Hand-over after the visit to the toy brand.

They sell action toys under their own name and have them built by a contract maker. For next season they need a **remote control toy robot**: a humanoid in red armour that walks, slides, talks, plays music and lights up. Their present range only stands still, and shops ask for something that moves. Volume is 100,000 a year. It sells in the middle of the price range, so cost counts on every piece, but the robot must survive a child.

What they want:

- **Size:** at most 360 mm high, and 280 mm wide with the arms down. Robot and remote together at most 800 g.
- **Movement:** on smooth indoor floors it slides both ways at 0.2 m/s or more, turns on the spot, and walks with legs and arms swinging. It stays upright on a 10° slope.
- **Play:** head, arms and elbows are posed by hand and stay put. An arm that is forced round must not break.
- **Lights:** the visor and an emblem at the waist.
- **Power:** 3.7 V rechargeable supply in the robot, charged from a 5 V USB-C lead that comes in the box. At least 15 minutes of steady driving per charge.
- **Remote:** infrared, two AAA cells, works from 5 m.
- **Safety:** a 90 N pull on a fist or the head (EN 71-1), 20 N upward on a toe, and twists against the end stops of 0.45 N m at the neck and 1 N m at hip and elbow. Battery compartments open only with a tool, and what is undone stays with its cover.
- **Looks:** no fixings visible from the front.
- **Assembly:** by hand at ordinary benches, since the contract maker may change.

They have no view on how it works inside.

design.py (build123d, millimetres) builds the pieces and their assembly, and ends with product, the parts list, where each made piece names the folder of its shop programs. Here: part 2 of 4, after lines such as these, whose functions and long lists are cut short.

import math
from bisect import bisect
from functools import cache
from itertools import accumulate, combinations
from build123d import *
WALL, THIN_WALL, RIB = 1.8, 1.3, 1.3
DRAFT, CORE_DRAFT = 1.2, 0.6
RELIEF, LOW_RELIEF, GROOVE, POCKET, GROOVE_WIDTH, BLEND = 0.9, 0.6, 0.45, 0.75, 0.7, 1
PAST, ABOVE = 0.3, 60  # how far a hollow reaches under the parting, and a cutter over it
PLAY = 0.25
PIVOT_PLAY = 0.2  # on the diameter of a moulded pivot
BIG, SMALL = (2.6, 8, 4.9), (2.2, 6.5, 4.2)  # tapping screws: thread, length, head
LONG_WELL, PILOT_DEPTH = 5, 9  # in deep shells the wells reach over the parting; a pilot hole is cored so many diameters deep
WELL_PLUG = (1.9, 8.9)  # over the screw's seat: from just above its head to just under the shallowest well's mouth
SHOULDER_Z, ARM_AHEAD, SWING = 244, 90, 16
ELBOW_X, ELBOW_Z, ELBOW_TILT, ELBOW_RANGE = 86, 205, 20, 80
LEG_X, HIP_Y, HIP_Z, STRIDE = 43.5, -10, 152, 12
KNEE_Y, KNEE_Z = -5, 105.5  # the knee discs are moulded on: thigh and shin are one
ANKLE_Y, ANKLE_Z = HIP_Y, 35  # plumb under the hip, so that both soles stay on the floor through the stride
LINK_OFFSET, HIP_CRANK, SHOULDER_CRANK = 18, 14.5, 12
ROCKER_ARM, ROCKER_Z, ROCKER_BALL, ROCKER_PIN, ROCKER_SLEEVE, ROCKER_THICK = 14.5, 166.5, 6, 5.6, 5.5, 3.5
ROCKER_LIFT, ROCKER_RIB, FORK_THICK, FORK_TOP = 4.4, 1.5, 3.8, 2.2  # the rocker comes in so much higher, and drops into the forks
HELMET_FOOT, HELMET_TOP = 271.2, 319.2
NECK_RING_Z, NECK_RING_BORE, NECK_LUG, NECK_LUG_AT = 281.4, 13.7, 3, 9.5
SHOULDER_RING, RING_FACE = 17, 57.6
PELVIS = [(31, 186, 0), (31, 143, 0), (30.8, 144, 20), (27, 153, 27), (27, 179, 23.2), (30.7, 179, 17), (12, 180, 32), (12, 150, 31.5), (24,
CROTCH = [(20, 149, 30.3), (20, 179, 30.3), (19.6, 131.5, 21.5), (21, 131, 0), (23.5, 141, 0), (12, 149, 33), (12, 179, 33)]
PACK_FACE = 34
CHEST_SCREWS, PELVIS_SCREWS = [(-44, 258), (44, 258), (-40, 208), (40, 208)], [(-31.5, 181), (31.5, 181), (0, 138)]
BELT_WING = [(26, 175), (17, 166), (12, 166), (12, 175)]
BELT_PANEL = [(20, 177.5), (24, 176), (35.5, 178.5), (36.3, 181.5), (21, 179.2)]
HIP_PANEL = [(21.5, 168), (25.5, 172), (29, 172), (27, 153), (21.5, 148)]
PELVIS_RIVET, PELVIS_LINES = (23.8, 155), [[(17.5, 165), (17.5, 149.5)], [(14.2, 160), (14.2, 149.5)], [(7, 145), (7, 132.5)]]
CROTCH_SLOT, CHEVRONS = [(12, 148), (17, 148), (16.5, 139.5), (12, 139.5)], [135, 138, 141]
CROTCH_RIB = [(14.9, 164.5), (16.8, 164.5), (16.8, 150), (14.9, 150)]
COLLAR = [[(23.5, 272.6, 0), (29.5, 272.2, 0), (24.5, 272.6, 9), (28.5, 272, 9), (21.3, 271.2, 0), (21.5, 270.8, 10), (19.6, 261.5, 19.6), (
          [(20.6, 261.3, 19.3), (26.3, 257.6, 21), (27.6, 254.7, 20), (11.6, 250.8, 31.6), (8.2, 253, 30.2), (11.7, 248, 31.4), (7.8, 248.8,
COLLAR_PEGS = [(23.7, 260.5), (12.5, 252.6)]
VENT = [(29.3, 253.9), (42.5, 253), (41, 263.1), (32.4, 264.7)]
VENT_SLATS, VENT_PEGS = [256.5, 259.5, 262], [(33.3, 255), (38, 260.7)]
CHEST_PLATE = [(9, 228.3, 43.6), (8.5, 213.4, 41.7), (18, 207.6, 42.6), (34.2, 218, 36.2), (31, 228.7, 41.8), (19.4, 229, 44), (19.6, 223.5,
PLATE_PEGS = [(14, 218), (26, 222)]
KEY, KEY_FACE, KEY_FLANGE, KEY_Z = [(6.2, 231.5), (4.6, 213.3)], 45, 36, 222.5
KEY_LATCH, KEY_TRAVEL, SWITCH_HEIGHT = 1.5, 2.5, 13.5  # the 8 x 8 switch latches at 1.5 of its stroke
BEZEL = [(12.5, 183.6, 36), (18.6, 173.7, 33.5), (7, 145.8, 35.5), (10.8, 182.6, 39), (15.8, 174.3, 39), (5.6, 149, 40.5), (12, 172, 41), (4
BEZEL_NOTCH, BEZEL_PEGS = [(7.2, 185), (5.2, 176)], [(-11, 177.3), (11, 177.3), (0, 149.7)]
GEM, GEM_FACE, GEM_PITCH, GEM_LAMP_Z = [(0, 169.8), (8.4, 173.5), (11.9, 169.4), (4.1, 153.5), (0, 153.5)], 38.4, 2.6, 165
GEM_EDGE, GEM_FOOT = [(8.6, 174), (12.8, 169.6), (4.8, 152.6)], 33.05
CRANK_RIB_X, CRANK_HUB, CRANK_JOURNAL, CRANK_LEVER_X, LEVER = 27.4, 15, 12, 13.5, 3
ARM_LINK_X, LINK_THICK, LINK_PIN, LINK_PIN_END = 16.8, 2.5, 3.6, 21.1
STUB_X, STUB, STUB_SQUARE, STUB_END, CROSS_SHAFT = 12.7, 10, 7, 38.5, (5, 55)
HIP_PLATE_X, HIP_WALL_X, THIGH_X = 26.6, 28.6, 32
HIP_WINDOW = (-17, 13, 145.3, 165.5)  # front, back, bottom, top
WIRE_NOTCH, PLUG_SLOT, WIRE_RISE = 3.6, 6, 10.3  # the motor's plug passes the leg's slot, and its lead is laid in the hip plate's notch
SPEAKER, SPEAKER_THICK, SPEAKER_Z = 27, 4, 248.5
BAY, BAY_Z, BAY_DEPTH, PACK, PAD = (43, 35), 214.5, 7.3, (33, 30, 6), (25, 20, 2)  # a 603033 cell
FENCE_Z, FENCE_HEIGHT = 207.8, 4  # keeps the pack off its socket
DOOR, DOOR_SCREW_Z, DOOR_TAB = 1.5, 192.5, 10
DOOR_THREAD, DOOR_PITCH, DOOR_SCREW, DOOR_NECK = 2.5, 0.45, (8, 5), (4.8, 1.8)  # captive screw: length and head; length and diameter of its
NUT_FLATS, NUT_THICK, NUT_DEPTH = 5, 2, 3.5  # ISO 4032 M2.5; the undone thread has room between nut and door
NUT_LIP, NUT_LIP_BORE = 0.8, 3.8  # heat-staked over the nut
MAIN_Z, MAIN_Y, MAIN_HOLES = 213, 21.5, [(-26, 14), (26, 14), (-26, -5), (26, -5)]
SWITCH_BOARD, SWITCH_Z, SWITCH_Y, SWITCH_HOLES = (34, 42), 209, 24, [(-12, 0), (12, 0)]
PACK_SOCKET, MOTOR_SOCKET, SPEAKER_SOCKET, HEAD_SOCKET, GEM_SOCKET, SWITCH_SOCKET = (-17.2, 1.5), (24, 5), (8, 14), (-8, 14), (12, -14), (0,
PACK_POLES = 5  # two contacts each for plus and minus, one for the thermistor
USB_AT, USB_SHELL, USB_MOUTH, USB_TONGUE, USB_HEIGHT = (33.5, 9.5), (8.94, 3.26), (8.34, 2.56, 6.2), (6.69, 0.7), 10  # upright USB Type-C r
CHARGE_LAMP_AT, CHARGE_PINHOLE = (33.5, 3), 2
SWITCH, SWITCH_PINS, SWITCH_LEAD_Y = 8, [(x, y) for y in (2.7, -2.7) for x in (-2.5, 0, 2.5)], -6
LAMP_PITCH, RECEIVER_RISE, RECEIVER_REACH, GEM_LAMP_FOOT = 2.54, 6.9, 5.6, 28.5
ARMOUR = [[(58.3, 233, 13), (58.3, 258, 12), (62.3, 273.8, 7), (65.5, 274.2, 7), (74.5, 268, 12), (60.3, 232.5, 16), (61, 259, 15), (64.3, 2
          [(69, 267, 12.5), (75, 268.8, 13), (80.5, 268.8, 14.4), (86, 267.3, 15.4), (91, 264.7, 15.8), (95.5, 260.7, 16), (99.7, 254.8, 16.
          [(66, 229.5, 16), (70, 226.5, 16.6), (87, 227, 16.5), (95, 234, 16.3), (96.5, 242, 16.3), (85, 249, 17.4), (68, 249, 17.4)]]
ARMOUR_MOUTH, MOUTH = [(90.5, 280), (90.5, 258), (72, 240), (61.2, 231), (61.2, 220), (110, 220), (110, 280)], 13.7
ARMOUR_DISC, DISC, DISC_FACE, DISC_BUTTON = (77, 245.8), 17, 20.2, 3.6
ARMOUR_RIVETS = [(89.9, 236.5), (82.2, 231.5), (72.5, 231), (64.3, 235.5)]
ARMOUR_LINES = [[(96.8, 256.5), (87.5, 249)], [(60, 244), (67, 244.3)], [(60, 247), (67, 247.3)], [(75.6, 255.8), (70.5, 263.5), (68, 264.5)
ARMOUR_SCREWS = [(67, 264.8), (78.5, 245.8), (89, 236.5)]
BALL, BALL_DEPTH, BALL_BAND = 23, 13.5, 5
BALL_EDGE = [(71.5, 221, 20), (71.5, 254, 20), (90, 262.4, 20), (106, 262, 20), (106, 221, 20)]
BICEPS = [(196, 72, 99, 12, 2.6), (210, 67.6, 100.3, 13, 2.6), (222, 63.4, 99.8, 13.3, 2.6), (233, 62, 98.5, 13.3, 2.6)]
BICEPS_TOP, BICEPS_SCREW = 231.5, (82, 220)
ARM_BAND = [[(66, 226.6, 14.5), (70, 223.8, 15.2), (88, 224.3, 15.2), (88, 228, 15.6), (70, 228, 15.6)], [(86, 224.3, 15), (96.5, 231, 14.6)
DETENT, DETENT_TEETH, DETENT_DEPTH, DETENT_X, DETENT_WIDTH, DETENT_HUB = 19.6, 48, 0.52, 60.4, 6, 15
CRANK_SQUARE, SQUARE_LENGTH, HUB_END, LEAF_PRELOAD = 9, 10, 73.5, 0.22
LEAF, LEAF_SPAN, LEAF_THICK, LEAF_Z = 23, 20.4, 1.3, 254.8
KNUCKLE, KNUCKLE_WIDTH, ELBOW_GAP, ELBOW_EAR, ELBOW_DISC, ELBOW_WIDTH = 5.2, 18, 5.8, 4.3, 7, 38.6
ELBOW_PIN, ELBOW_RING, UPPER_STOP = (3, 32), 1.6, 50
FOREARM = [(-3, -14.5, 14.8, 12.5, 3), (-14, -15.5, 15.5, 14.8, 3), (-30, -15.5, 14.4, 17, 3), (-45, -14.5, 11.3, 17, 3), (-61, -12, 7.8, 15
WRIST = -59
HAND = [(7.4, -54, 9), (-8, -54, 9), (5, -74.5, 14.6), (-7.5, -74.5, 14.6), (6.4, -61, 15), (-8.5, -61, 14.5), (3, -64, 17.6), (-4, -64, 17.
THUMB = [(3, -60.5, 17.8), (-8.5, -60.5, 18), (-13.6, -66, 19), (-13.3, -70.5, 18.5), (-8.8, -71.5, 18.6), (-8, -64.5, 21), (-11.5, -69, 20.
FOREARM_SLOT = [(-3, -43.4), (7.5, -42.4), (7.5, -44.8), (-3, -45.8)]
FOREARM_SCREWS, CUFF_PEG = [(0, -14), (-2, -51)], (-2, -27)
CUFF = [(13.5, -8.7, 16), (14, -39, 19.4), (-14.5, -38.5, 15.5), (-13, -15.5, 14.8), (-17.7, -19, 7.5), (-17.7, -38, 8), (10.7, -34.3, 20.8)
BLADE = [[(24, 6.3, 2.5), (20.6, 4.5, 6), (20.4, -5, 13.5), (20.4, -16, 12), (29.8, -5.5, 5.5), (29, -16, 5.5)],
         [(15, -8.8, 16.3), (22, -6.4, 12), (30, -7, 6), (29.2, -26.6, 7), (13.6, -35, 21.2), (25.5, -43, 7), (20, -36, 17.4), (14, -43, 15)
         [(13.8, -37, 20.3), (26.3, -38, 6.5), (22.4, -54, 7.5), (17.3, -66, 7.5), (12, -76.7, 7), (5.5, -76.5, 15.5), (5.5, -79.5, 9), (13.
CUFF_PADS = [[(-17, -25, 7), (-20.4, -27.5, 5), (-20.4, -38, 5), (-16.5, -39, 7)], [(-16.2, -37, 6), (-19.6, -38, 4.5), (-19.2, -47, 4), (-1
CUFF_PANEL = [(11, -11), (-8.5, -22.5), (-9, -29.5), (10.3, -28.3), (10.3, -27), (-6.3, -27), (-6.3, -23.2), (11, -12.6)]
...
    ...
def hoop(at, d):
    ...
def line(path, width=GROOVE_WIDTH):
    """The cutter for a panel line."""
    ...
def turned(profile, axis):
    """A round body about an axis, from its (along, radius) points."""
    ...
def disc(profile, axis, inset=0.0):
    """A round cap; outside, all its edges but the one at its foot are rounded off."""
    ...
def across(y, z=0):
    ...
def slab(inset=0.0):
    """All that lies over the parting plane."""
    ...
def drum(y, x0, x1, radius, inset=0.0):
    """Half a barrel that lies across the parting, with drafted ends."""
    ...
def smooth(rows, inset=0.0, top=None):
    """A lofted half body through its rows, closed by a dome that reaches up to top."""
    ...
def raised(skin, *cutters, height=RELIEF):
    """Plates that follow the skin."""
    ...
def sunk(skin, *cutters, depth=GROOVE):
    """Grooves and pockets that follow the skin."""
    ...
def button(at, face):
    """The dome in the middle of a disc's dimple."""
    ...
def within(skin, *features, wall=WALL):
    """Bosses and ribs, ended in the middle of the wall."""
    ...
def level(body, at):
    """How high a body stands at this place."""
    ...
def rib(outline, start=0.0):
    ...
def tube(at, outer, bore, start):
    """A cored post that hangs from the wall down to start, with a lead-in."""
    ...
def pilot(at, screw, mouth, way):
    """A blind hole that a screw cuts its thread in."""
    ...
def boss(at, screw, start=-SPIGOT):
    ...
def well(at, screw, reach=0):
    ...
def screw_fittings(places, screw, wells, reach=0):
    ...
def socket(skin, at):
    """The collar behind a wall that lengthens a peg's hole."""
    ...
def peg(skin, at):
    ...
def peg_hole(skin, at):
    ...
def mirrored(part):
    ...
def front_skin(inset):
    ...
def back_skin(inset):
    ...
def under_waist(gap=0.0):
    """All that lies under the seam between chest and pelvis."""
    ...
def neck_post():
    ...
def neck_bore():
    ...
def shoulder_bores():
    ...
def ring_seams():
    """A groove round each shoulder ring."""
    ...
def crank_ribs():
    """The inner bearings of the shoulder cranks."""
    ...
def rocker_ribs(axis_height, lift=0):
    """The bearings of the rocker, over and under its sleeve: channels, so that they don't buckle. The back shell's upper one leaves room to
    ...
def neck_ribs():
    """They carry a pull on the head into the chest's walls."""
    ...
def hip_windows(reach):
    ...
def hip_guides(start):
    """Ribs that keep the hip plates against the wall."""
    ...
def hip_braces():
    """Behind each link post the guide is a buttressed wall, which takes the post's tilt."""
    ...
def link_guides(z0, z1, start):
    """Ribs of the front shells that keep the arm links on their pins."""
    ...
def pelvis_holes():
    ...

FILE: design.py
def make_pelvis_front():
    skin = front_skin
    with BuildPart() as pelvis:
        add(skin(0))
        hips = lambda inset: one([facets(pair(block), inset) for block in (PELVIS, CROTCH)])
        add(raised(hips, *(prism(side(plate)) for plate in (BELT_WING, HIP_PANEL, CROTCH_RIB) for side in (list, other))) - facets(pair(BEZEL), -0.2))
        lines = [line(side(path)) for path in PELVIS_LINES for side in (list, other)]
        pockets = [prism(side(pocket)) for pocket in (BELT_PANEL, CROTCH_SLOT) for side in (list, other)]
        chevrons = [line([(-5.5, y + 1.5), (0, y), (5.5, y + 1.5)], 1.2) for y in CHEVRONS]
        add(sunk(skin, *lines, *pockets, *chevrons), mode=Mode.SUBTRACT)
        add(sunk(skin, *(hoop(at, 3) for at in pair([PELVIS_RIVET])), depth=-GROOVE), mode=Mode.SUBTRACT)
        add(under_waist(-0.1), mode=Mode.INTERSECT)
        add(skin(WALL), mode=Mode.SUBTRACT)
        lamp_socket = rod((0, GEM_LAMP_Z), 5.4, GEM_LAMP_FOOT + 1, ABOVE, -CORE_DRAFT)
        fittings = [lamp_socket, *rocker_ribs(-HIP_Y), *hip_guides(STUB / 2 + 1.3 - HIP_Y), *link_guides(HIP_Z + 9, HIP_Z + 17, -5), *(socket(skin, at) for at in BEZEL_PEGS), *screw_fittings(PELVIS_SCREWS, BIG, False, LONG_WELL)]
        add(within(skin, *fittings) & under_waist(-0.1))
        add([*hip_windows(-HIP_WINDOW[0]), *pelvis_holes()], mode=Mode.SUBTRACT)
    return pelvis.part


def bay(size, z, face, depth):
    return prism(oblong(-size[0] / 2, size[0] / 2, z - size[1] / 2, z + size[1] / 2), face - depth, face + 2, -DRAFT)


def tab_slot(y, face):
    """The window under the lip that holds a door's tab."""
    return prism(oblong(-DOOR_TAB / 2 - 0.3, DOOR_TAB / 2 + 0.3, y - 2, y + 1.8), face - WALL, -1, -DRAFT)


def nut_outline(y):
    return [tuple(Vector((NUT_FLATS - 0.06) / math.sqrt(3), 0).rotate(Axis.Z, 60 * k) + Vector(0, y))[:2] for k in range(6)]


def nut_seat(y, face):
    """A block behind the wall; the door's nut is pressed into it from inside, and bears on its floor.
    The pocket's rim is then staked over the nut, and takes the screwdriver's push."""
    floor, back = face - NUT_DEPTH, face - NUT_DEPTH - NUT_THICK
    return rib(oblong(-4.3, 4.3, y - 4, y + 3.6), back - NUT_LIP) - prism(nut_outline(y), floor, back) - rod((0, y), NUT_LIP_BORE, back, back - NUT_LIP)


def door_screw_hole(y, face):
    return rod((0, y), DOOR_THREAD + 0.4, face - NUT_DEPTH, face + 1, -CORE_DRAFT)


def upright_slot(at, size, z0, z1):
    """A slot with round ends, its length along Y."""
    outline = Face(Wire.make_rect(size[1], size[0], Plane((*at, z0))))
    return Solid.extrude(outline.fillet_2d(size[1] / 2 - 0.01, outline.vertices()), (0, 0, z1 - z0))


def back_holes():
    """Speaker slots, the pack's bay with its fence and the window for its socket, the charging port with its lamp's pinhole, and the screw wells."""
    slots = [prism(oblong(-half, half, SPEAKER_Z + y - 0.75, SPEAKER_Z + y + 0.75), PACK_FACE - WALL - 0.5) for y, half in ((-7, 6), (-3.5, 9), (0, 10), (3.5, 9), (7, 6))]
    x, z = -PACK_SOCKET[0], MAIN_Z + PACK_SOCKET[1]
    socket_window = prism([(x + v, z + u) for u, v in socket_plan(PACK_POLES, -0.5)], PACK_FACE - BAY_DEPTH - 1.4, PACK_FACE)
    port = upright_slot((-USB_AT[0], MAIN_Z + USB_AT[1]), [size + 2 * PLAY for size in USB_SHELL], MAIN_Y + 5, PACK_FACE)
    pinhole = rod((-CHARGE_LAMP_AT[0], MAIN_Z + CHARGE_LAMP_AT[1]), CHARGE_PINHOLE, MAIN_Y + 5, PACK_FACE)
    edge, floor = PACK[0] - BAY[0] / 2 + 0.6, PACK_FACE - BAY_DEPTH
    fence = prism(oblong(edge, edge + RIB, FENCE_Z, BAY_Z + BAY[1]), floor, floor + FENCE_HEIGHT, DRAFT)
    return [*slots, bay(BAY, BAY_Z, PACK_FACE, BAY_DEPTH) - fence, socket_window, port, pinhole, door_screw_hole(DOOR_SCREW_Z, PACK_FACE), *(well(at, BIG, LONG_WELL) for at in CHEST_SCREWS + PELVIS_SCREWS)]


def make_back_shell():
    skin, inner = back_skin, PACK_FACE - WALL
    with BuildPart() as back:
        add([skin(0), neck_post()])
        lug = [(-NECK_LUG / 2, 0), (NECK_LUG / 2, 0), (NECK_LUG / 2, NECK_LUG_AT + 0.8), (0, NECK_LUG_AT + NECK_LUG / 2), (-NECK_LUG / 2, NECK_LUG_AT + 0.8)]
        add(Solid.extrude(Face(Wire.make_polygon([(x, HELMET_FOOT - 1.5, z) for x, z in lug])), (0, 4.2, 0)))
        add([skin(WALL), *ring_seams()], mode=Mode.SUBTRACT)
        bay_walls = rib(oblong(-BAY[0] / 2 - 1.4, BAY[0] / 2 + 1.4, BAY_Z - BAY[1] / 2 - 1.4, BAY_Z + BAY[1] / 2 + 1.4), PACK_FACE - BAY_DEPTH - 1.4)
        speaker_ring = rod((0, SPEAKER_Z), SPEAKER + 2.6, inner - 2.5, ABOVE, -DRAFT) - rod((0, SPEAKER_Z), SPEAKER + 0.2)
        board_posts = [boss((x, MAIN_Z + y), SMALL, MAIN_Y) for x, y in MAIN_HOLES]
        x, y = PELVIS_SCREWS[1]
        ties = [rib(side(oblong(x - 2.6, x + 2.9, y + 2.8, y + 6)), 6) for side in (list, other)] + [rib(oblong(u - 2, u + 2, v - 6.2, v - 3.2)) for u, v in PELVIS_SCREWS]
        ties += [rib(side(oblong(u - 3.8, u - 1.6, MAIN_Z + v - 1.4, MAIN_Z + v + 1.4)), PACK_FACE - BAY_DEPTH) for u, v in MAIN_HOLES[1::2] for side in (list, other)]
        fittings = [bay_walls, speaker_ring, *ties, *board_posts, nut_seat(DOOR_SCREW_Z, PACK_FACE), *crank_ribs(), *neck_ribs(), *rocker_ribs(HIP_Y, ROCKER_LIFT), *hip_braces()]
        add(within(skin, *fittings, *screw_fittings(CHEST_SCREWS + PELVIS_SCREWS, BIG, True, LONG_WELL)))
        add([neck_bore(), *shoulder_bores(), *hip_windows(HIP_WINDOW[1]), tab_slot(BAY_Z + BAY[1] / 2, PACK_FACE), *back_holes()], mode=Mode.SUBTRACT)
    return back.part


def door(size, screw_y, hole=DOOR_THREAD):
    """A bay's door, from the face that it lies on: a stepped tab at the top, a screw ear at the bottom.
    The ear is tapped M2.5: the screw is wound through it once, and its neck then stays in the door."""
    x, y = size[0] / 2 + 1.3, size[1] / 2
    with BuildPart() as lid:
        with BuildSketch():
            Polygon(*pair([(DOOR_TAB / 2 + 1, y - 0.2), (DOOR_TAB / 2 + 1, y + 1.3), (x, y + 1.3), (x, -y - 1.3), (5, -y - 1.3), (3.3, screw_y - 3.3)]), align=None)
            with Locations((0, screw_y)):
                Circle(hole / 2, mode=Mode.SUBTRACT)
        extrude(amount=DOOR)
        add(prism(oblong(-DOOR_TAB / 2, DOOR_TAB / 2, y - 1.3, y - 0.2), 0.5, -WALL - 1.3))
        add(prism(oblong(-DOOR_TAB / 2, DOOR_TAB / 2, y - 1.3, y + 1.2), -WALL - 0.2, -WALL - 1.3))
        with BuildSketch(Plane.XY.offset(DOOR)):
            with GridLocations(1, 2.5, 1, 4):
                Rectangle(14, 1)
        extrude(amount=0.4)
    return lid.part


def door_step(size):
    """The room over the door's tab."""
    return prism(oblong(-DOOR_TAB / 2 - 0.5, DOOR_TAB / 2 + 0.5, size[1] / 2 - 0.2, size[1] / 2 + 3), -WALL - 0.7, 1)


def make_battery_door():
    return door(BAY, DOOR_SCREW_Z - BAY_Z)


# Trims of the torso

def trim(own_skin, seat, pegs):
    """A hollow cap that lies on another shell and is pegged into it."""
    with BuildPart() as cap:
        add(own_skin(0))
        add([own_skin(THIN_WALL), seat(-0.03)], mode=Mode.SUBTRACT)
        add(within(own_skin, *(peg(seat, at) for at in pegs), wall=THIN_WALL))
    return cap.part


@cache
def collar_skin(inset):
    return one([blended(block, inset) for block in COLLAR])


@cache
def plate_skin(inset):
    return blended(CHEST_PLATE, inset)


@cache
def bezel_skin(inset):
    return blended(pair(BEZEL), inset)


@cache
def make_left_collar():
    return trim(collar_skin, front_skin, COLLAR_PEGS)


def make_right_collar():
    return mirrored(make_left_collar())


@cache
def make_left_chest_plate():
    return trim(plate_skin, front_skin, PLATE_PEGS)


def make_right_chest_plate():
    return mirrored(make_left_chest_plate())


@cache
def make_left_vent():
    with BuildPart() as vent:
        add(raised(front_skin, prism(VENT)))
        add(sunk(front_skin, *(line([(25, y + 0.6), (45, y - 0.3)]) for y in VENT_SLATS), depth=-GROOVE), mode=Mode.SUBTRACT)
        add(front_skin(GROOVE - 0.03), mode=Mode.SUBTRACT)
        add(one([peg(front_skin, at) for at in VENT_PEGS]) & front_skin(0))
    return vent.part


def make_right_vent():
    return mirrored(make_left_vent())


def make_bezel():
    with BuildPart() as bezel:
        add(trim(bezel_skin, front_skin, BEZEL_PEGS))
        add(sunk(bezel_skin, prism(pair(BEZEL_NOTCH))), mode=Mode.SUBTRACT)
        add(prism(pair(GEM), GEM_FACE - 2), mode=Mode.SUBTRACT)
    return bezel.part


def make_gem():
    """A faceted lens on a rim that stands on the pelvis, under the bezel."""
    with BuildPart() as gem:
        add(prism(pair(GEM_EDGE), GEM_FOOT, GEM_FACE, DRAFT))
        add(prism(grown(pair(GEM_EDGE), -THIN_WALL), GEM_FOOT, GEM_FACE - THIN_WALL, DRAFT), mode=Mode.SUBTRACT)
        half = GEM_PITCH / 2
        places = [(i * half, GEM[-1][1] + j * 1.2 * half) for j in range(1, 13) for i in range(-8, 9) if (i + j) % 2]
        points = [Solid(Shell([Face(Wire.make_polygon(side)) for side in [base, *([base[k - 1], base[k], (x, y, GEM_FACE + 0.8)] for k in range(4))]]))
                  for x, y in places for base in [[(x + u * (half - 0.05), y + v * 1.2 * (half - 0.05), GEM_FACE) for u, v in ((1, 0), (0, 1), (-1, 0), (0, -1))]]]
        add(Part(points) & prism(grown(pair(GEM), -0.15)))
    return gem.part


def make_power_key():
    with BuildPart() as key:
        add(prism(pair(KEY), KEY_FLANGE - 1.5, KEY_FACE + 1, CORE_DRAFT) & facets(pair([(8, 233, KEY_FACE - 1.5), (5, 230.5, KEY_FACE), (3.6, 216, KEY_FACE - 0.6), (6.5, 211.5, KEY_FACE - 3)])))
        add(prism(grown(pair(KEY), 1.2), KEY_FLANGE - 0.05, KEY_FLANGE - 1.5) & prism(oblong(-10, 10, 200, KEY[0][1] - 1.5)))
        add(prism(grown(pair(KEY), -THIN_WALL), KEY_FLANGE - 1.5, KEY_FACE - 2.4, DRAFT), mode=Mode.SUBTRACT)
        add(prism(oblong(-5, 5, KEY_Z - 2.6, KEY_Z + 2.6), SWITCH_Y + SWITCH + KEY_TRAVEL, KEY_FACE - 2, -CORE_DRAFT) & prism(grown(pair(KEY), -0.6)))
        add(prism(grown(oblong(-1.5, 1.5, KEY_Z - 1.5, KEY_Z + 1.5), -0.02), KEY_FLANGE - 2, SWITCH_Y + SWITCH_HEIGHT), mode=Mode.SUBTRACT)  # takes the switch's 3 mm square plunger
        add(rod((0, KEY_Z), 2.2, KEY_FLANGE, KEY_FACE - 2.4, DRAFT), mode=Mode.SUBTRACT)
    return key.part


# Arms

AT_ELBOW = Pos(ELBOW_X, ELBOW_Z) * Rot(0, 0, ELBOW_TILT)
DETENT_RIB_X = DETENT_X + DETENT_WIDTH + 1.1


@cache
def armour_skin(inset):
    cap = [(10, DISC / 2 + 0.1 - inset), (DISC_FACE - 1 - inset, DISC / 2 - 0.1 - inset), (DISC_FACE - inset, DISC / 2 - 1.2 - inset)]
    return one([*(blended(block, inset) for block in ARMOUR), disc(cap, Axis((*ARMOUR_DISC, 0), (0, 0, 1)), inset)])


def armour_ports():
    bore = turned([(55, CRANK_JOURNAL / 2 + 0.15), (DETENT_X, CRANK_JOURNAL / 2 + 0.15)], across(SHOULDER_Z))
    return [prism(ARMOUR_MOUTH, -1, MOUTH, DRAFT), bore]


def hub_bore():
    return turned([(x, DETENT_HUB / 2 + 0.18) for x in (DETENT_X, HUB_END + 0.5)], across(SHOULDER_Z))


def detent_bearing():
    """The rib round the detent wheel's hub."""
    return rib(oblong(DETENT_RIB_X - RIB / 2, DETENT_RIB_X + RIB / 2, SHOULDER_Z - 10.8, SHOULDER_Z + 14.5)) - hub_bore()


def leaf_pocket():
    """The preload holds the leaf's end against the upper face; under it is room for the end to tilt."""
    x0, x1 = DETENT_X - 0.1, DETENT_X + DETENT_WIDTH + 0.1
    return rib(oblong(x0 - 1.2, x1 + 1.2, LEAF_Z - PLAY - 1.1, LEAF_Z + LEAF_THICK + RIB), LEAF_SPAN / 2) - prism(oblong(x0, x1, LEAF_Z - PLAY, LEAF_Z + LEAF_THICK), 0, LEAF / 2 + 0.2)

@cache
def armour(back):
    skin = armour_skin
    with BuildPart() as shell:
        add([skin(0), drum(SHOULDER_Z, RING_FACE + 0.3, DETENT_X - 1, 10.5)])  # the thrust face toward the chest
        add(sunk(skin, *(line(path) for path in ARMOUR_LINES), hoop(ARMOUR_DISC, DISC + 3.5)), mode=Mode.SUBTRACT)
        add([Solid.make_sphere(2.6, Plane((*at, level(skin(0), at) + 1.8))) for at in ARMOUR_RIVETS], mode=Mode.SUBTRACT)
        add([Solid.make_sphere(1.3, Plane((*at, level(skin(0), at) - 1.3))) for at in ARMOUR_RIVETS])
        if not back:
            add(rod(ARMOUR_DISC, 4.6, DISC_FACE - 0.5), mode=Mode.SUBTRACT)
            add(button(ARMOUR_DISC, DISC_FACE + 0.2))
        add([skin(WALL), *armour_ports()], mode=Mode.SUBTRACT)
        (x, y), reach = ARMOUR_SCREWS[1], DISC / 2 - 0.8
        gussets = [rib(oblong(ARMOUR_DISC[0] - reach, ARMOUR_DISC[0] + reach, y - RIB / 2, y + RIB / 2), MOUTH), rib(oblong(x - RIB / 2, x + RIB / 2, y - reach, y + reach), MOUTH)]
        add(within(skin, detent_bearing(), leaf_pocket(), *gussets, *screw_fittings(ARMOUR_SCREWS, SMALL, back)))
        if back:
            add([well(at, SMALL) for at in ARMOUR_SCREWS], mode=Mode.SUBTRACT)
    return shell.part


def stop_wedge(angle, way, inset):
    """What an elbow's half may fill in front: it starts clear of the hinge and slopes away at this angle."""
    gap, slope = ELBOW_GAP, math.tan(math.radians(angle))
    corners = [(gap, gap / slope), (26 * slope, 26), (95, 26)] if angle else [(gap, 26), (95, 26)]
    return facets([(x, way * y, h) for x in (-40, 40) for y, h in corners], inset)


@cache
def upper_arm_skin(inset, back=False):
    ball = turned([(-PAST * (inset > 0), BALL - inset), (BALL_DEPTH - 2.5 - inset / 2, BALL - 0.3 - inset), (BALL_DEPTH - inset, BALL - 2.5 - inset / 2)], Axis((*ARMOUR_DISC, 0), (0, 0, 1)))
    bottom = AT_ELBOW * (facets([(x, y, 26) for x, y in oblong(-40, 40, ELBOW_GAP, 95)], inset) if back else stop_wedge(UPPER_STOP, 1, inset))
    biceps = smooth(BICEPS, inset) & facets([(x, y, 20) for x, y in oblong(50, 110, 190, BICEPS_TOP)], inset) & bottom
    return one([ball & facets(BALL_EDGE, inset), biceps])


def elbow_ears():
    inner, outer = KNUCKLE_WIDTH / 2 + ELBOW_RING, ELBOW_WIDTH / 2
    ears = []
    for side in (1, -1):
        ears.append(turned([(side * inner, ELBOW_EAR - 0.3), (side * (inner + 0.1), ELBOW_EAR), (side * (outer - 3.1), ELBOW_EAR), (side * (outer - 2.9), ELBOW_DISC), (side * (outer - 1.2), ELBOW_DISC), (side * outer, ELBOW_DISC - 1.6)], across(0)) & slab())
        ears.append(facets([(side * x, y, ELBOW_EAR - 0.2) for x, y in oblong(inner + 0.1, outer - 4, 0, ELBOW_GAP + 1.5)]))
    return [AT_ELBOW * ear for ear in ears]


def ear_ribs():
    """They carry a pull on the elbow's ears into the walls of the biceps."""
    x = KNUCKLE_WIDTH / 2 + ELBOW_RING
    return [AT_ELBOW * rib(side(oblong(x - RIB / 2, x + RIB / 2, ELBOW_GAP + 1, ELBOW_GAP + 7))) for side in (list, other)]


def upper_arm_ports():
    """The shoulder hub's bore, the elbow pin's seats and the dimples in the discs."""
    half, outer = ELBOW_PIN[1] / 2 + 0.15, ELBOW_WIDTH / 2
    cuts = [[(x, ELBOW_PIN[0] / 2 + 0.04) for x in (-half, half)], [(outer - 1, 2), (outer + 1, 2.6)], [(1 - outer, 2), (-1 - outer, 2.6)]]
    return [hub_bore(), *(AT_ELBOW * turned(profile, across(0)) for profile in cuts)]


def upper_arm_holes(back):
    """The armour's screw bosses pass through the ball."""
    passes = [rod(at, SMALL[2] + 3.3 if back else 2 * SMALL[0] + 0.8, 5) for at in ARMOUR_SCREWS[1:]]
    return passes + [well(BICEPS_SCREW, SMALL)] * back


@cache
def upper_arm(back):
    skin = lambda inset: upper_arm_skin(inset, back)
    with BuildPart() as shell:
        add([skin(0), *elbow_ears()])
        band = turned([(0, BALL + 1.6), (BALL_BAND, BALL + 1.4), (BALL_BAND + 1, BALL - 0.5)], Axis((*ARMOUR_DISC, 0), (0, 0, 1)))
        add(band & facets([(x, y, 9) for x, y in oblong(91.3, 106, 238, 270)]))
        add(one([blended(block) for block in ARM_BAND]) - (armour_skin(-0.2) & prism(oblong(50, 120, 200, 290), MOUTH - 0.15)))
        add([skin(WALL), fin_room(0)], mode=Mode.SUBTRACT)
        add(within(skin, *ear_ribs(), *screw_fittings([BICEPS_SCREW], SMALL, back)))
        add([*upper_arm_ports(), *upper_arm_holes(back)], mode=Mode.SUBTRACT)
    return shell.part


def fin_room(grow):
    return facets([(90, 231, 11.5), (90, 238, 11.5), (105.5, 235.6, 7.5), (105.5, 237.3, 7.5)], 0.01 - grow)


@cache
def forearm_skin(inset, back=False):
    top = facets([(x, y, 26) for x, y in oblong(-40, 40, -95, -ELBOW_GAP)], inset) if back else stop_wedge(ELBOW_RANGE - UPPER_STOP, -1, inset)
    arm = smooth(FOREARM, inset) & top & facets([(x, y, 20) for x, y in oblong(-30, 30, WRIST, 10)], inset)
    return one([arm, blended(HAND, inset)])


def fist_slot():
    return prism(oblong(FIST_ROOT_X - FIST_NECK / 2 - 0.2, FIST_ROOT_X + FIST_NECK / 2 + 0.2, HAND[2][1] - 1, HAND[2][1] + 3), -1, 2 * FINGER + 0.1, CORE_DRAFT)


def forearm_ports(back):
    pin_seat = turned([(x, (ELBOW_PIN[0] + PIVOT_PLAY) / 2) for x in (-12, 12)], across(0))
    return [pin_seat, fist_slot()] + [facets(THUMB, THIN_WALL)] * (not back)


def forearm_holes(back):
    return [peg_hole(forearm_skin, CUFF_PEG)] + [well(at, SMALL) for at in FOREARM_SCREWS] * back


@cache
def forearm(back):
    skin, half = lambda inset: forearm_skin(inset, back), KNUCKLE_WIDTH / 2
    with BuildPart() as shell:
        add(skin(0))
        add(sunk(lambda inset: smooth(FOREARM, inset), prism(FOREARM_SLOT), depth=0.7), mode=Mode.SUBTRACT)
        add([drum(0, -half + 0.2, half - 0.2, KNUCKLE - (0.3 if back else 1.3)), facets([(x, y, 3) for x, y in oblong(-half + 0.25, half - 0.25, -ELBOW_GAP - 1, 0)])])
        for x in (-half, -1, half - 2):
            add([drum(0, x, x + 2, KNUCKLE), facets([(u, y, KNUCKLE - 0.2) for u, y in oblong(x + 0.05, x + 1.95, -ELBOW_GAP - 1, 0)])])
            if back:
                add(prism(oblong(x + 0.1, x + 1.9, -ELBOW_GAP - 1, ELBOW_GAP), 0, 7, CORE_DRAFT))  # stops the straight arm
        if not back:
            add(blended(THUMB))
        add([skin(WALL), *forearm_ports(back)], mode=Mode.SUBTRACT)
        add(within(skin, socket(skin, CUFF_PEG), *screw_fittings(FOREARM_SCREWS, SMALL, back)))
        add(forearm_holes(back), mode=Mode.SUBTRACT)
    return shell.part


@cache
def shield_skin(inset):
    return one([blended(block, inset) for block in (CUFF, *BLADE)])


def cuff_bore():
    return smooth(FOREARM, -0.2) & prism(oblong(-30, 30, -42, 0))


def screw_head(at):
    """A moulded, cross-recessed dummy."""
    return [hoop(at, 4.4), line([(at[0] - 1, at[1] - 1), (at[0] + 1, at[1] + 1)]), line([(at[0] - 1, at[1] + 1), (at[0] + 1, at[1] - 1)])]


@cache
def shield(back):
    skin = shield_skin
    with BuildPart() as shell:
        add([skin(0), *(facets(block) for block in CUFF_PADS)])
        add([raised(skin, prism(CUFF_PANEL)), raised(skin, prism(BLADE_PAD), height=LOW_RELIEF)])
        louvres = one([prism(BLADE_VENT)]) - one([line([(14, y - 1.5), (22, y + 1.5)], 1.2) for y in BLADE_SLATS])
        add(sunk(skin, louvres, depth=POCKET), mode=Mode.SUBTRACT)
        add(sunk(skin, prism(BLADE_PANEL), *screw_head(CUFF_HEAD), *screw_head(BLADE_HEAD), *(line(path) for path in BLADE_LINES)), mode=Mode.SUBTRACT)
        add([skin(WALL), cuff_bore()], mode=Mode.SUBTRACT)
        add(within(skin, peg(forearm_skin, CUFF_PEG), *screw_fittings([SHIELD_SCREW], SMALL, back)))
        if back:
            add(well(SHIELD_SCREW, SMALL), mode=Mode.SUBTRACT)
    return shell.part


@cache
def make_left_fist():
    """Four curled fingers, each a little smaller than the one before it, cored from behind; the T root lies in the hand."""
    palm = HAND[2][1]
    with BuildPart() as fist:
        for k in range(4):
            add(prism(grown(FINGERS, (2 - k) * FINGER_STEP), (k - 2) * FINGER, (k - 1) * FINGER, DRAFT))
        add(prism(oblong(-10.5, 10, palm - 0.1, palm + 5), -3 * FINGER, 3 * FINGER), mode=Mode.SUBTRACT)
        neck, head, under = FIST_NECK / 2, FIST_HEAD / 2, palm + WALL + 0.35
        root = pair([(neck, palm - 1), (neck, under), (head, under), (head, under + 1.8)])
        add(prism([(FIST_ROOT_X + x, y) for x, y in root], -2 * FINGER, 2 * FINGER, CORE_DRAFT))
        add([prism(core, -2 * FINGER, 2 * FINGER - WALL, CORE_DRAFT) for core in FINGER_CORES], mode=Mode.SUBTRACT)
        add(hoop(FINGER_JOINT, 3.4) & rod(FINGER_JOINT, 5, 2 * FINGER - GROOVE), mode=Mode.SUBTRACT)
    return fist.part


def make_right_fist():
    return mirrored(make_left_fist())


def make_left_armour_front():
    return armour(False)


def make_left_armour_back():
    return mirrored(armour(True))


def make_right_armour_front():
    return mirrored(armour(False))


def make_right_armour_back():
    return armour(True)


def make_left_upper_arm_front():
    return upper_arm(False)


def make_left_upper_arm_back():
    return mirrored(upper_arm(True))


def make_right_upper_arm_front():
    return mirrored(upper_arm(False))


def make_right_upper_arm_back():
    return upper_arm(True)


def make_left_forearm_front():
    return forearm(False)


def make_left_forearm_back():
    return mirrored(forearm(True))


def make_right_forearm_front():
    return mirrored(forearm(False))


def make_right_forearm_back():
    return forearm(True)


def make_left_shield_front():
    return shield(False)


def make_left_shield_back():
    return mirrored(shield(True))


def make_right_shield_front():
    return mirrored(shield(False))


def make_right_shield_back():
    return shield(True)


def make_well_plug():
    """Hides the head of an arm's screw; cemented in the well, and drawn from the screw's seat."""
    (foot_z, face), d = WELL_PLUG, SMALL[2] + 0.5
    with BuildPart() as plug:
        add(rod((0, 0), d, foot_z, face, -CORE_DRAFT))
        add(rod((0, 0), d - 2 * THIN_WALL, foot_z, face - THIN_WALL, CORE_DRAFT), mode=Mode.SUBTRACT)
    return plug.part


# Legs and feet: X runs from toe to heel

HIP, ANKLE = (HIP_Y, HIP_Z), (ANKLE_Y, ANKLE_Z)
THIGH_INSIDE, LINK_Y = LEG_X - THIGH_X, HIP_Y + LINK_OFFSET


@cache
def thigh(inset):
    return smooth(THIGH, inset, THIGH_TOP)


@cache
def leg_skin(inset, inner=False):
    knee = disc([(z - inset * (k > 0), r - inset) for k, (z, r) in enumerate([(-PAST * (inset > 0), KNEE[0][1]), *KNEE[1:]])], Axis((KNEE_Y, KNEE_Z, 0), (0, 0, 1)), inset)
    limb = one([thigh(inset) & facets(THIGH_EDGE, inset), smooth(CALF, inset)])
    if inner:
        limb -= turned([(THIGH_INSIDE - inset, THIGH_FLAT + inset / 2), (26 - inset, THIGH_SCOOP + inset / 2)], Axis((*SCOOP_AT, 0), (0, 0, 1)))
    return one([limb, knee, *(blended(block, inset) for block in SHIN)])


def skirt():
    return prism(SKIRT, 0, 40, -DRAFT)


def arc_slot(radius, middle, half, width):
    """A curved slot round the hip that lets a fixed pin or lead pass through the whole stride."""
    way = Edge.make_circle(radius, Plane((*HIP, 0)), middle - half, middle + half)
    return Solid.extrude(Face(Wire([way]).offset_2d(width / 2)), (0, 0, 20))


def leg_holes(inner):
    if not inner:
        return [peg_hole(thigh, at) for at in HIP_TRIM_PEGS]
    half, floor = STUB_SQUARE / 2 + 0.05, LEG_X - STUB_END
    stub_socket = prism(oblong(HIP_Y - half, HIP_Y + half, HIP_Z - half, HIP_Z + half), floor, 20, -CORE_DRAFT) + rod(HIP, BIG[0] + 0.3, 0, 10)
    pin_slot = arc_slot(LINK_OFFSET, 0, STRIDE - 0.3, LINK_POST + 1)  # a forced leg lands on the link's pin a degree past its stop
    return [stub_socket, pin_slot, arc_slot(WIRE_RISE, 90, STRIDE + 2, PLUG_SLOT), *(well(at, BIG, LONG_WELL) for at in LEG_SCREWS)]


@cache
def leg(inner):
    skin = lambda inset: leg_skin(inset, inner)
    with BuildPart() as shell:
        add(skin(0))
        add(raised(thigh, facets(THIGH_PLATE) & facets(THIGH_EDGE), height=LOW_RELIEF))
        add(sunk(lambda inset: facets(SHIN[3], inset), prism(CALF_POCKET), line(CALF_LINE, 1), depth=POCKET), mode=Mode.SUBTRACT)
        if inner:
            add(sunk(thigh, hoop(INNER_RIVET, 4.2), line(INNER_LINE, 1)), mode=Mode.SUBTRACT)
        else:
            add(sunk(thigh, *(hoop(at, 4.2) for at in THIGH_RIVETS), *(line(path, 1) for path in THIGH_LINES)), mode=Mode.SUBTRACT)
            add(rod((KNEE_Y, KNEE_Z), KNEE_DIMPLE, KNEE[-1][0] - POCKET, ABOVE, -10), mode=Mode.SUBTRACT)
            add(button((KNEE_Y, KNEE_Z), KNEE[-1][0]))
        add([skin(WALL), skirt()], mode=Mode.SUBTRACT)
        guides = [rib(oblong(LINK_Y - 2.5, LINK_Y + 2.5, z - RIB / 2, z + RIB / 2), LEG_LINK[1] / 2 + 0.3) for z in LINK_GUIDES]
        spring_seat = rod(SPRING_SHIN, 5.8, TOWER + PLAY, ABOVE, -CORE_DRAFT) - rod(SPRING_SHIN, SPRING_PIN[0] + 0.1, TOWER, SPRING_PIN[1] / 2 + PLAY, CORE_DRAFT) - rod(SPRING_SHIN, SPRING_PIN[0] + 0.7, TOWER + PLAY, TOWER + PLAY + 0.4, 45)
        fittings = [tube(ANKLE, 6, ANKLE_PIN[0] + 0.2, TOWER + PLAY), spring_seat, *guides, *screw_fittings(LEG_SCREWS, BIG, inner, LONG_WELL)]
        fittings += [rod(HIP, STUB + 3.2, LEG_X - STUB_END - 1.6, ABOVE, -CORE_DRAFT)] if inner else [socket(thigh, at) for at in HIP_TRIM_PEGS]
        add(within(skin, *fittings))
        add(leg_holes(inner), mode=Mode.SUBTRACT)
    return shell.part


@cache
def make_left_hip_trim():
    with BuildPart() as pads:
        add(raised(thigh, *(prism(pad, 8, 30, 3) for pad in HIP_TRIM[:2]), height=HIP_TRIM_HEIGHT))
        add(raised(thigh, prism(HIP_TRIM[2]), height=THIN_WALL))  # ties the two pads
        add(thigh(-0.03), mode=Mode.SUBTRACT)
        add(one([peg(thigh, at) for at in HIP_TRIM_PEGS]) & thigh(-RELIEF))
    return pads.part


def make_right_hip_trim():
    return mirrored(make_left_hip_trim())


@cache
def foot_skin(inset):
    return one([blended(block, inset) for block in FOOT])


def foot_ports():
    """The open top under the skirt, and the sole's windows for wheels and idler."""
    reach = WHEEL_X + WHEEL_WIDTH + 0.8
    return [prism(oblong(-24, 14, 17.8, 26), -1, reach + 0.6, DRAFT), prism(oblong(AXLE_Y - 12.2, AXLE_Y + 11.5, 0, 7), -1, reach, DRAFT), prism(oblong(IDLER_Y - 7.8, IDLER_Y + 7.8, 0, 7), -1, IDLER_WIDTH / 2 + 0.8, DRAFT)]


def foot_mouth():
    return prism(FOOT_MOUTH, 0, 40, -CORE_DRAFT)


@cache
def foot(inner, motor_side):
    skin = foot_skin
    with BuildPart() as shell:
        add([skin(0), facets(INSTEP_TAB)] + [facets(SKID), facets(HEEL_SKID)] * (not inner))
        add([skin(WALL), foot_mouth(), *foot_ports()], mode=Mode.SUBTRACT)
        idler_at, idler_face = (IDLER_Y, IDLER / 2), IDLER_WIDTH / 2 + PLAY
        idler_post = tube(idler_at, 4.6, 1.5, idler_face) - rod(idler_at, IDLER_PIN[0] + 0.18, idler_face, IDLER_PIN[1] / 2 + PLAY, CORE_DRAFT)
        fittings = [*(tube(at, 6.4, 3.12, CASE_PEG_X + 0.1) for at in CASE_PEGS), idler_post, *screw_fittings(FOOT_SCREWS, BIG, inner)]
        x, y = FOOT_SCREWS[-1]
        fittings += [rib(tie, 1) for tie in (oblong(x + 1.8, x + 6, y - 1.8, y + 1.8), oblong(x - 1.8, x + 1.7, y + 1.9, y + 6))]
        if motor_side:
            fittings.append(rib(oblong(GEAR_AT[0][0] - 4, GEAR_AT[0][0] + 4, TRAIN_Z - 3 - RIB, TRAIN_Z - 3), 27.1 - MOTOR_FACE))  # keeps the motor in its cradle
        tyre_room = rod((AXLE_Y, WHEEL / 2), WHEEL + 2 * TYRE_ROOM, 0, WHEEL_X + WHEEL_WIDTH, CORE_DRAFT)
        add(within(skin, *fittings) - tyre_room)
        if inner:
            add([well(at, BIG) for at in FOOT_SCREWS], mode=Mode.SUBTRACT)
    return shell.part


def make_left_leg_outer():
    return leg(False)


def make_left_leg_inner():
    return mirrored(leg(True))


def make_right_leg_outer():
    return mirrored(leg(False))


def make_right_leg_inner():
    return leg(True)


def make_left_foot_outer():
    return foot(False, False)


def make_left_foot_inner():
    return mirrored(foot(True, True))


def make_right_foot_outer():
    return mirrored(foot(False, True))


def make_right_foot_inner():
    return foot(True, False)


# Foot drive: X runs from toe to heel, Z along the axles

CENTRES = [MODULE * (pinion + wheel) / 2 for pinion, wheel in STAGES]
LAST_Y = AXLE_Y - math.sqrt(CENTRES[-1] ** 2 - (TRAIN_Z - WHEEL / 2) ** 2)
GEAR_AT = [(LAST_Y - sum(CENTRES[k:-1]), TRAIN_Z) for k in range(4)] + [(AXLE_Y, WHEEL / 2)]  # motor, three compound gears, axle


def gear_outline(teeth, shift):
    """Involute teeth of 20 degrees, the first on +X."""
    pressure, pitch = math.radians(20), MODULE * teeth / 2
    base, root, tip = pitch * math.cos(pressure), pitch - MODULE * (1.25 - shift), pitch + MODULE * (min(1, 0.55 + teeth / 35) + shift)
    involute = lambda angle: math.tan(angle) - angle
    thick = (MODULE * (math.pi / 2 + 2 * shift * math.tan(pressure)) - BACKLASH / 2) / (2 * pitch) + involute(pressure)
    half = lambda r: thick - involute(math.acos(min(base / r, 1)))
    radii = [max(base, root) + (tip - max(base, root)) * k / 3 for k in range(4)]
    edges = []
    for k in range(teeth):
        at = lambda r, angle: Vector(r * math.cos(angle + 2 * math.pi * k / teeth), r * math.sin(angle + 2 * math.pi * k / teeth))
        rising, falling = [at(r, -half(r)) for r in radii], [at(r, half(r)) for r in reversed(radii)]
        feet = [at(root, half(root)), at(root, 2 * math.pi / teeth - half(root))]
        edges += [Edge.make_spline(rising), Edge.make_line(rising[-1], falling[0]), Edge.make_spline(falling), Edge.make_line(*feet)]
        if root < base:
            edges += [Edge.make_line(at(root, -half(root)), rising[0]), Edge.make_line(falling[-1], feet[0])]
    return Face(Wire(edges))


def gear(teeth, shift, z0, z1):
    return Solid.extrude(gear_outline(teeth, shift).moved(Pos(0, 0, z0)), (0, 0, z1 - z0))


def compound_gear(k):
    wheel, pinion = GEAR_FACES[k]
    with BuildPart() as gears:
        add([gear(STAGES[k][1], -SHIFT, *wheel), gear(STAGES[k + 1][0], SHIFT, *pinion)])
        with BuildSketch():
            Circle(GEAR_PIN / 2 + 0.05)
        extrude(amount=20, mode=Mode.SUBTRACT)
    return gears.part


def make_first_gear():
    return compound_gear(0)


def make_second_gear():
    return compound_gear(1)


def make_third_gear():
    return compound_gear(2)


def make_output_gear():
    """Pressed on the axle's middle knurl, up to the collar."""
    bore = GEAR_SEAT - KNURL_GRIP
    with BuildPart() as wheel:
        add(gear(STAGES[-1][1], -SHIFT, *OUTPUT_FACE))
        with BuildSketch():
            Circle(bore / 2)
        extrude(amount=20, mode=Mode.SUBTRACT)
        add(rod((0, 0), bore + 0.6, OUTPUT_FACE[0], OUTPUT_FACE[0] + 0.4, 45), mode=Mode.SUBTRACT)
    return wheel.part


def gear_phases():
    """How the rotor, each compound gear and the axle stand so that their teeth mesh."""
    angles = [0]
    for (pinion, wheel), a, b in zip(STAGES, GEAR_AT, GEAR_AT[1:]):
        way = math.degrees(math.atan2(b[1] - a[1], b[0] - a[0]))
        angles.append(way + 180 + 180 / wheel - (angles[-1] - way) * pinion / wheel)
    return angles


def motor_outline(grow, z0, z1, draft=0.0):
    """Size 130: 20 across, 15 over its flats."""
    x, y = GEAR_AT[0]
    return rod((x, y), 20 + 2 * grow, z0, z1, draft) & prism(oblong(x - 15, x + 15, y - 7.5 - grow, y + 7.5 + grow), z0, z1, draft)


def case_part(x0, x1, inset):
    """The case's outline between two places along it."""
    kept = [(min(max(x, x0), x1), y) for x, y in CASE]
    return grown([p for k, p in enumerate(kept) if p != kept[k - 1] and not kept[k - 1][0] == p[0] == kept[(k + 1) % len(kept)][0]], -inset)


def case_room(inset):
    """The gear case from its rim down: shallow over the motor, deep behind it."""
    rim = CASE_RIM + PAST * (inset > 0)
    return one([prism(grown(CASE, -inset), rim, MOTOR_FACE + inset * 4 / 3, CORE_DRAFT), prism(case_part(-5.3, 30, inset + 0.01), rim, -1.2 + inset * 4 / 3, CORE_DRAFT)])


def cover_room(inset):
    rim = CASE_RIM - PAST * (inset > 0)
    low = [(-27, 6.4), (7.3, 6.4), (7.3, 25.6), (-27, 25.6)]
    return one([prism(grown(CASE, -inset), rim, 13.5 - inset, CORE_DRAFT), prism(grown(low, -inset - 0.01), rim, CASE_PEG_X - 0.2 - inset, CORE_DRAFT)])


def case_lugs():
    return [[(-34, 8), (-26, 7), (-26, 23.5), (-33, 23.5)], [(-6, 25), (3, 25), (2, 31.4), (-5, 31.4)]]


def case_peg(at, start, way):
    """A column whose tip plugs into the foot."""
    end = way * CASE_PEG_X
    return rod(at, 3.6, end, start, -CORE_DRAFT) + rod(at, 3, end, end + way * 2.7) + rod(at, 3, end + way * 2.7, end + way * 3, 45)


def peg_stay():
    """Ties the front column to the case, so that a push on the toe doesn't bend it."""
    x, y = CASE_PEGS[0]
    return oblong(x, CASE[0][0] + 2.4, y - 0.9, y + 0.9)


def spring_ear():
    """Case and cover each have one; the spring's loop lies between them."""
    x, y = SPRING_FOOT
    return [(x - 3, 25), (x + 5, 25), (x + 2.2, y + 2.7), (x - 1.4, y + 2.7), (x - 2.8, y + 1)]


def spring_room():
    return prism(grown(spring_ear(), 1), CASE_RIM - SPRING_GAP, CASE_RIM + 1) - prism(grown(CASE, 0.01))


def link_post_cores():
    """From the rim and from the tip."""
    at = (LINK_Y, ANKLE_Z)
    return [rod(at, LINK_POST - 4.2, CASE_RIM, 3.6, CORE_DRAFT), rod(at, 2, -5, 2, CORE_DRAFT)]


def make_gear_case():
    link_at, axle_at, floor = (LINK_Y, ANKLE_Z), GEAR_AT[-1], -1.2
    link_face, ear_face = LEG_LINK[1] / 2 + 0.3, CASE_RIM - SPRING_GAP
    with BuildPart() as case:
        add([case_room(0), motor_outline(CASE_WALL + 0.2, MOTOR_FACE + 0.5, -7, CORE_DRAFT)])
        web = [(ANKLE_Y - 6, 25), (LINK_Y + 7, 25), (LINK_Y + 4.2, ANKLE_Z + 2), (LINK_Y + 2, ANKLE_Z + 4.2), (ANKLE_Y - 3.6, ANKLE_Z + 3.6)]
        add([prism(web, CASE_RIM, CASE_RIM - 3, DRAFT), prism(case_lugs()[0], CASE_RIM, CASE_RIM - 2.2, DRAFT)])
        add([rod(ANKLE, 6.4, CASE_RIM, -TOWER, CORE_DRAFT), rod(link_at, LINK_POST, CASE_RIM, link_face, CORE_DRAFT), pin_end(link_at, LEG_LINK_PIN, link_face, -4)])
        add([prism(oblong(LINK_Y - 1.1, LINK_Y + 1.1, 25, ANKLE_Z - 2), CASE_RIM, link_face + 0.2, CORE_DRAFT), prism(peg_stay(), CASE_RIM - 1, -6.8, CORE_DRAFT)])
        add([prism(spring_ear(), ear_face, MOTOR_FACE + 0.1, DRAFT), pin_end(SPRING_FOOT, SPRING_POST, ear_face, CASE_RIM + 1.4)])
        add([rod(axle_at, 5.6, floor + 0.5, 0.3 - WHEEL_X, CORE_DRAFT), rod(GEAR_AT[3], 4, floor - 2.6, floor + 0.5, -CORE_DRAFT)])
        add([case_peg(CASE_PEGS[0], CASE_RIM - 1, -1), case_peg(CASE_PEGS[1], floor + 0.5, -1), *(rod(at, 4.7, CASE_RIM - 1, 3.3, CORE_DRAFT) for at in CASE_SCREWS)])
        add([case_room(CASE_WALL), motor_outline(0.05, MOTOR_FACE, -8, -CORE_DRAFT)], mode=Mode.SUBTRACT)
        add([rod(at, 3.8, faces[1][0] - GEAR_PLAY, z, -CORE_DRAFT) for at, faces, z in zip(GEAR_AT[1:], GEAR_FACES, (7.5, 0, 0))])
        add([*case_holes(), *link_post_cores()], mode=Mode.SUBTRACT)
        add([rod(at, GEAR_PIN + 0.02, start - 0.1, CASE_RIM) for at, (start, _) in zip(GEAR_AT[1:], GEAR_PINS)], mode=Mode.SUBTRACT)
        add([pilot(at, SMALL, CASE_RIM, -1) for at in CASE_SCREWS], mode=Mode.SUBTRACT)
    return case.part


def case_holes():
    return [rod(GEAR_AT[0], 6.1, MOTOR_FACE - 1, CASE_RIM), rod(GEAR_AT[-1], AXLE + 0.15, -WHEEL_X, CASE_RIM, -CORE_DRAFT), *(rod(ANKLE, ANKLE_PIN[0] + 0.15, 0, end, -CORE_DRAFT) for end in (TOWER + 1, -TOWER - 1))]


def make_gear_cover():
    with BuildPart() as cover:
        add(cover_room(0))
        with BuildSketch(Plane.XY.offset(CASE_RIM)):
            for lug in (*case_lugs(), spring_ear()):
                Polygon(*lug, align=None)
        extrude(amount=1.4)
        add(prism(peg_stay(), CASE_RIM + 1, CASE_PEG_X - 0.4, CORE_DRAFT))
        add([case_peg(CASE_PEGS[0], CASE_RIM + 1, 1), case_peg(CASE_PEGS[1], CASE_PEG_X - 1, 1), rod(GEAR_AT[-1], 5.6, 13, WHEEL_X - 0.3), rod(GEAR_AT[3], 4, 13, 14.4)])
        add(cover_room(CASE_WALL), mode=Mode.SUBTRACT)
        add([rod(at, 3.6, faces[0][1] + GEAR_PLAY, CASE_PEG_X - 1, -CORE_DRAFT) for at, faces in zip(GEAR_AT[1:3], GEAR_FACES)])
        add(rod(GEAR_AT[-1], 4.6, GEAR_FACES[2][0][1] + GEAR_PLAY, 13, -CORE_DRAFT) - rod(GEAR_AT[3], 2))
        add([rod(at, GEAR_PIN + 0.02, CASE_RIM - 1, start + long + 0.1) for at, (start, long) in zip(GEAR_AT[1:], GEAR_PINS)], mode=Mode.SUBTRACT)
        add([rod(GEAR_AT[-1], AXLE + 0.15), rod(SPRING_FOOT, SPRING_POST + 0.05), *(rod(at, SMALL[0] + 0.3) for at in CASE_SCREWS), *(rod(at, SMALL[2] + 0.5, CASE_RIM + 1.4) for at in CASE_SCREWS)], mode=Mode.SUBTRACT)
    return cover.part

def axle_profile():
    """Radius and height from end to end: wheel seat, journal, collar, gear seat, journal, wheel seat."""
    end, (seat, top), (collar, thick) = WHEEL_X + WHEEL_GRIP, OUTPUT_FACE, AXLE_COLLAR
    half = [(AXLE / 2, WHEEL_X - 0.4), (WHEEL_SEAT / 2, WHEEL_X), (WHEEL_SEAT / 2, end - AXLE_CHAMFER), (WHEEL_SEAT / 2 - AXLE_CHAMFER, end)]
    middle = [(AXLE / 2, seat - thick), (collar / 2, seat - thick), (collar / 2, seat), (GEAR_SEAT / 2, seat), (GEAR_SEAT / 2, top - 0.2), (AXLE / 2, top + 0.3)]
    return [*((r, -z) for r, z in reversed(half)), *middle, *half]


def make_axle():
    return round_part(axle_profile())


def tyre_bead(radius):
    """The section of the rim's bead and of the tyre's groove, in the middle of the tread."""
    flank = [(radius, BEAD_ROOT / 2), (radius + BEAD_HEIGHT, BEAD_CREST / 2)]
    return [*((r, TYRE_WIDTH / 2 - half) for r, half in flank), *((r, TYRE_WIDTH / 2 + half) for r, half in reversed(flank))]


def make_wheel():
    """Hub, web and rim; the axle's end bottoms in the blind hub, and a bead round the rim keeps the tyre on both ways."""
    rim, bore = WHEEL_RIM / 2, (WHEEL_SEAT - KNURL_GRIP) / 2
    with BuildPart() as wheel:
        with BuildSketch(Plane.XZ):
            Polygon((bore + 0.3, 0), (2.7, 0), (2.8, RIM_WIDTH - 1.4), (rim - 1.3, RIM_WIDTH - 1.4), (rim - 1.2, 0), (rim - 0.3, 0), (rim - 0.02, 0.5), *tyre_bead(rim), (rim - 0.05, RIM_WIDTH),
                    (2.6, RIM_WIDTH), (2.5, WHEEL_WIDTH), (0, WHEEL_WIDTH), (0, WHEEL_GRIP), (bore, WHEEL_GRIP), (bore, 0.3), align=None)
        revolve(axis=Axis.Z)
    return wheel.part


def make_tyre():
    with BuildPart() as tyre:
        with BuildSketch():
            Circle(WHEEL / 2)
            Circle(TYRE_BORE / 2, mode=Mode.SUBTRACT)
            with PolarLocations(WHEEL / 2, TREAD_RIBS, 180 / TREAD_RIBS):
                Circle(0.55, mode=Mode.SUBTRACT)
        extrude(amount=TYRE_WIDTH)
        with BuildSketch(Plane.XZ):
            Polygon(*tyre_bead(TYRE_BORE / 2), align=None)
        revolve(axis=Axis.Z, mode=Mode.SUBTRACT)
    return tyre.part


def make_idler():
    half, r, bore = IDLER_WIDTH / 2, IDLER / 2, (IDLER_PIN[0] + PIVOT_PLAY) / 2
    side = [(bore, half), (2.3, half), (2.4, 0.8), (r - 1.6, 0.8), (r - 1.5, half - 0.3), (r - 0.3, half - 0.3)]
    with BuildPart() as roller:
        with BuildSketch(Plane.XZ):
            Polygon(*side, (r, 0), *((x, -z) for x, z in reversed(side)), align=None)
        revolve(axis=Axis.Z)
    return roller.part


def link(length, bore, width, thick, spine=None):
    """A flat bar with an eye at each end, along Y; spine: where a rib against buckling starts and ends."""
    with BuildPart() as bar:
        with BuildSketch():
            with Locations((0, length / 2)):
                Rectangle(width, length)
            with Locations((0, 0), (0, length)):
                Circle(bore / 2 + 1.6)
                Circle((bore + PIVOT_PLAY) / 2, mode=Mode.SUBTRACT)
        extrude(amount=thick)
        if spine:
            with BuildSketch(Plane.XY.offset(thick)):
                Polygon(*oblong(-1.1, 1.1, *spine), align=None)
            extrude(amount=thick, taper=DRAFT)
    return bar.part


ARM_LINK_ENDS = (HIP_Y + HIP_CRANK, HIP_Z), (-SHOULDER_CRANK, SHOULDER_Z)


def make_leg_link():
    return link(math.dist(HIP, ANKLE), LEG_LINK_PIN, *LEG_LINK)


def make_arm_link():
    return link(math.dist(*ARM_LINK_ENDS), LINK_PIN, 5, LINK_THICK, spine=(22, 76))


SPRING_WAY = (Vector(SPRING_SHIN) - Vector(SPRING_FOOT)).normalized()
SPRING_ENDS = [tuple(Vector(at) + SPRING_WAY * (way * (pin + SPRING_WIRE) / 2))[:2] for at, pin, way in ((SPRING_FOOT, SPRING_POST, -1), (SPRING_SHIN, SPRING_PIN[0], 1))]
SPRING_LENGTH, SPRING_Z = math.dist(*SPRING_ENDS), CASE_RIM - SPRING_GAP / 2


def make_ankle_spring():
    """Pulls shin and instep together with 13 N, 12 ahead of the ankle: more than the robot's weight can undo before its wheels lift.
    So the link, the hip, the ankle and the rocker always bear on one side. Through the rocker the two springs oppose each other, and centre the stride."""
    with BuildPart() as spring:
        with BuildSketch():
            Circle(SPRING_OUTER / 2)
            Circle(SPRING_OUTER / 2 - SPRING_WIRE, mode=Mode.SUBTRACT)
        extrude(amount=SPRING_LENGTH)
    return spring.part


def pin_end(at, d, z0, z1):
    """A moulded pivot pin with its lead-in."""
    nose = z1 - math.copysign(0.4, z1 - z0)
    return rod(at, d, z0, nose, CORE_DRAFT) + rod(at, d - 2 * abs(nose - z0) * math.tan(math.radians(CORE_DRAFT)), nose, z1, 45)


STUB_LUG, STUB_LUG_ANGLE = 8.8, 15  # the stop lug's radius and half its angle


@cache
def make_left_hip_stub():
    """Fork for the rocker, crank for the arm link, journal, stop lug, and the square that carries the leg."""
    fork, top, crank = (ROCKER_BALL + PIVOT_PLAY) / 2, ROCKER_Z - HIP_Z + FORK_TOP, (HIP_CRANK, 0)
    lug = [tuple(Vector(r, 0).rotate(Axis.Z, way * STUB_LUG_ANGLE))[:2] for r, way in ((4, 1), (STUB_LUG, 1), (STUB_LUG, -1), (4, -1))]
    with BuildPart() as stub:
        with BuildSketch(Plane.XY.offset(STUB_X)):
            Circle(STUB / 2 + 1.6)
            Polygon(*pair([(6, 2), (fork + 6.5, top - 6.5), (fork + 3, top)]), align=None)
            Polygon((3, -5), (HIP_CRANK, -3), (HIP_CRANK, 3), (3, 5), align=None)
            with Locations(crank):
                Circle(3)
            with Locations((0, top)):
                SlotOverall(2 * (FORK_TOP + fork + 0.1), 2 * fork, rotation=90, mode=Mode.SUBTRACT)
            Polygon(*pair([(fork - 0.5, top - 1.2), (fork + 1, top + 0.3)]), align=None, mode=Mode.SUBTRACT)
        extrude(amount=FORK_THICK, dir=(0, 0, 1), taper=CORE_DRAFT)
        face = STUB_X + FORK_THICK
        add([rod((0, 0), STUB + 2, HIP_PLATE_X - 0.1, face, -CORE_DRAFT), rod((0, 0), STUB, face, THIGH_X)])
        add([rod(crank, 5, face, ARM_LINK_X - 0.1), pin_end(crank, LINK_PIN, face, LINK_PIN_END)])
        add(prism(lug, HIP_WALL_X + 0.8, face, -CORE_DRAFT))
        add(prism(centred((STUB_SQUARE, STUB_SQUARE)), STUB_END, THIGH_X, -CORE_DRAFT) & rod((0, 0), STUB - 0.2, THIGH_X, STUB_END, CORE_DRAFT))
        mouth = rod((0, 0), CROSS_SHAFT[0] + 1.2, STUB_X, STUB_X + 0.6, 45)
        add([rod((0, 0), CROSS_SHAFT[0] + 0.04, CROSS_SHAFT[1] / 2 + 0.2, 0, -CORE_DRAFT), mouth, pilot((0, 0), BIG, STUB_END, -1)], mode=Mode.SUBTRACT)
    return stub.part


def make_right_hip_stub():
    return mirrored(make_left_hip_stub())
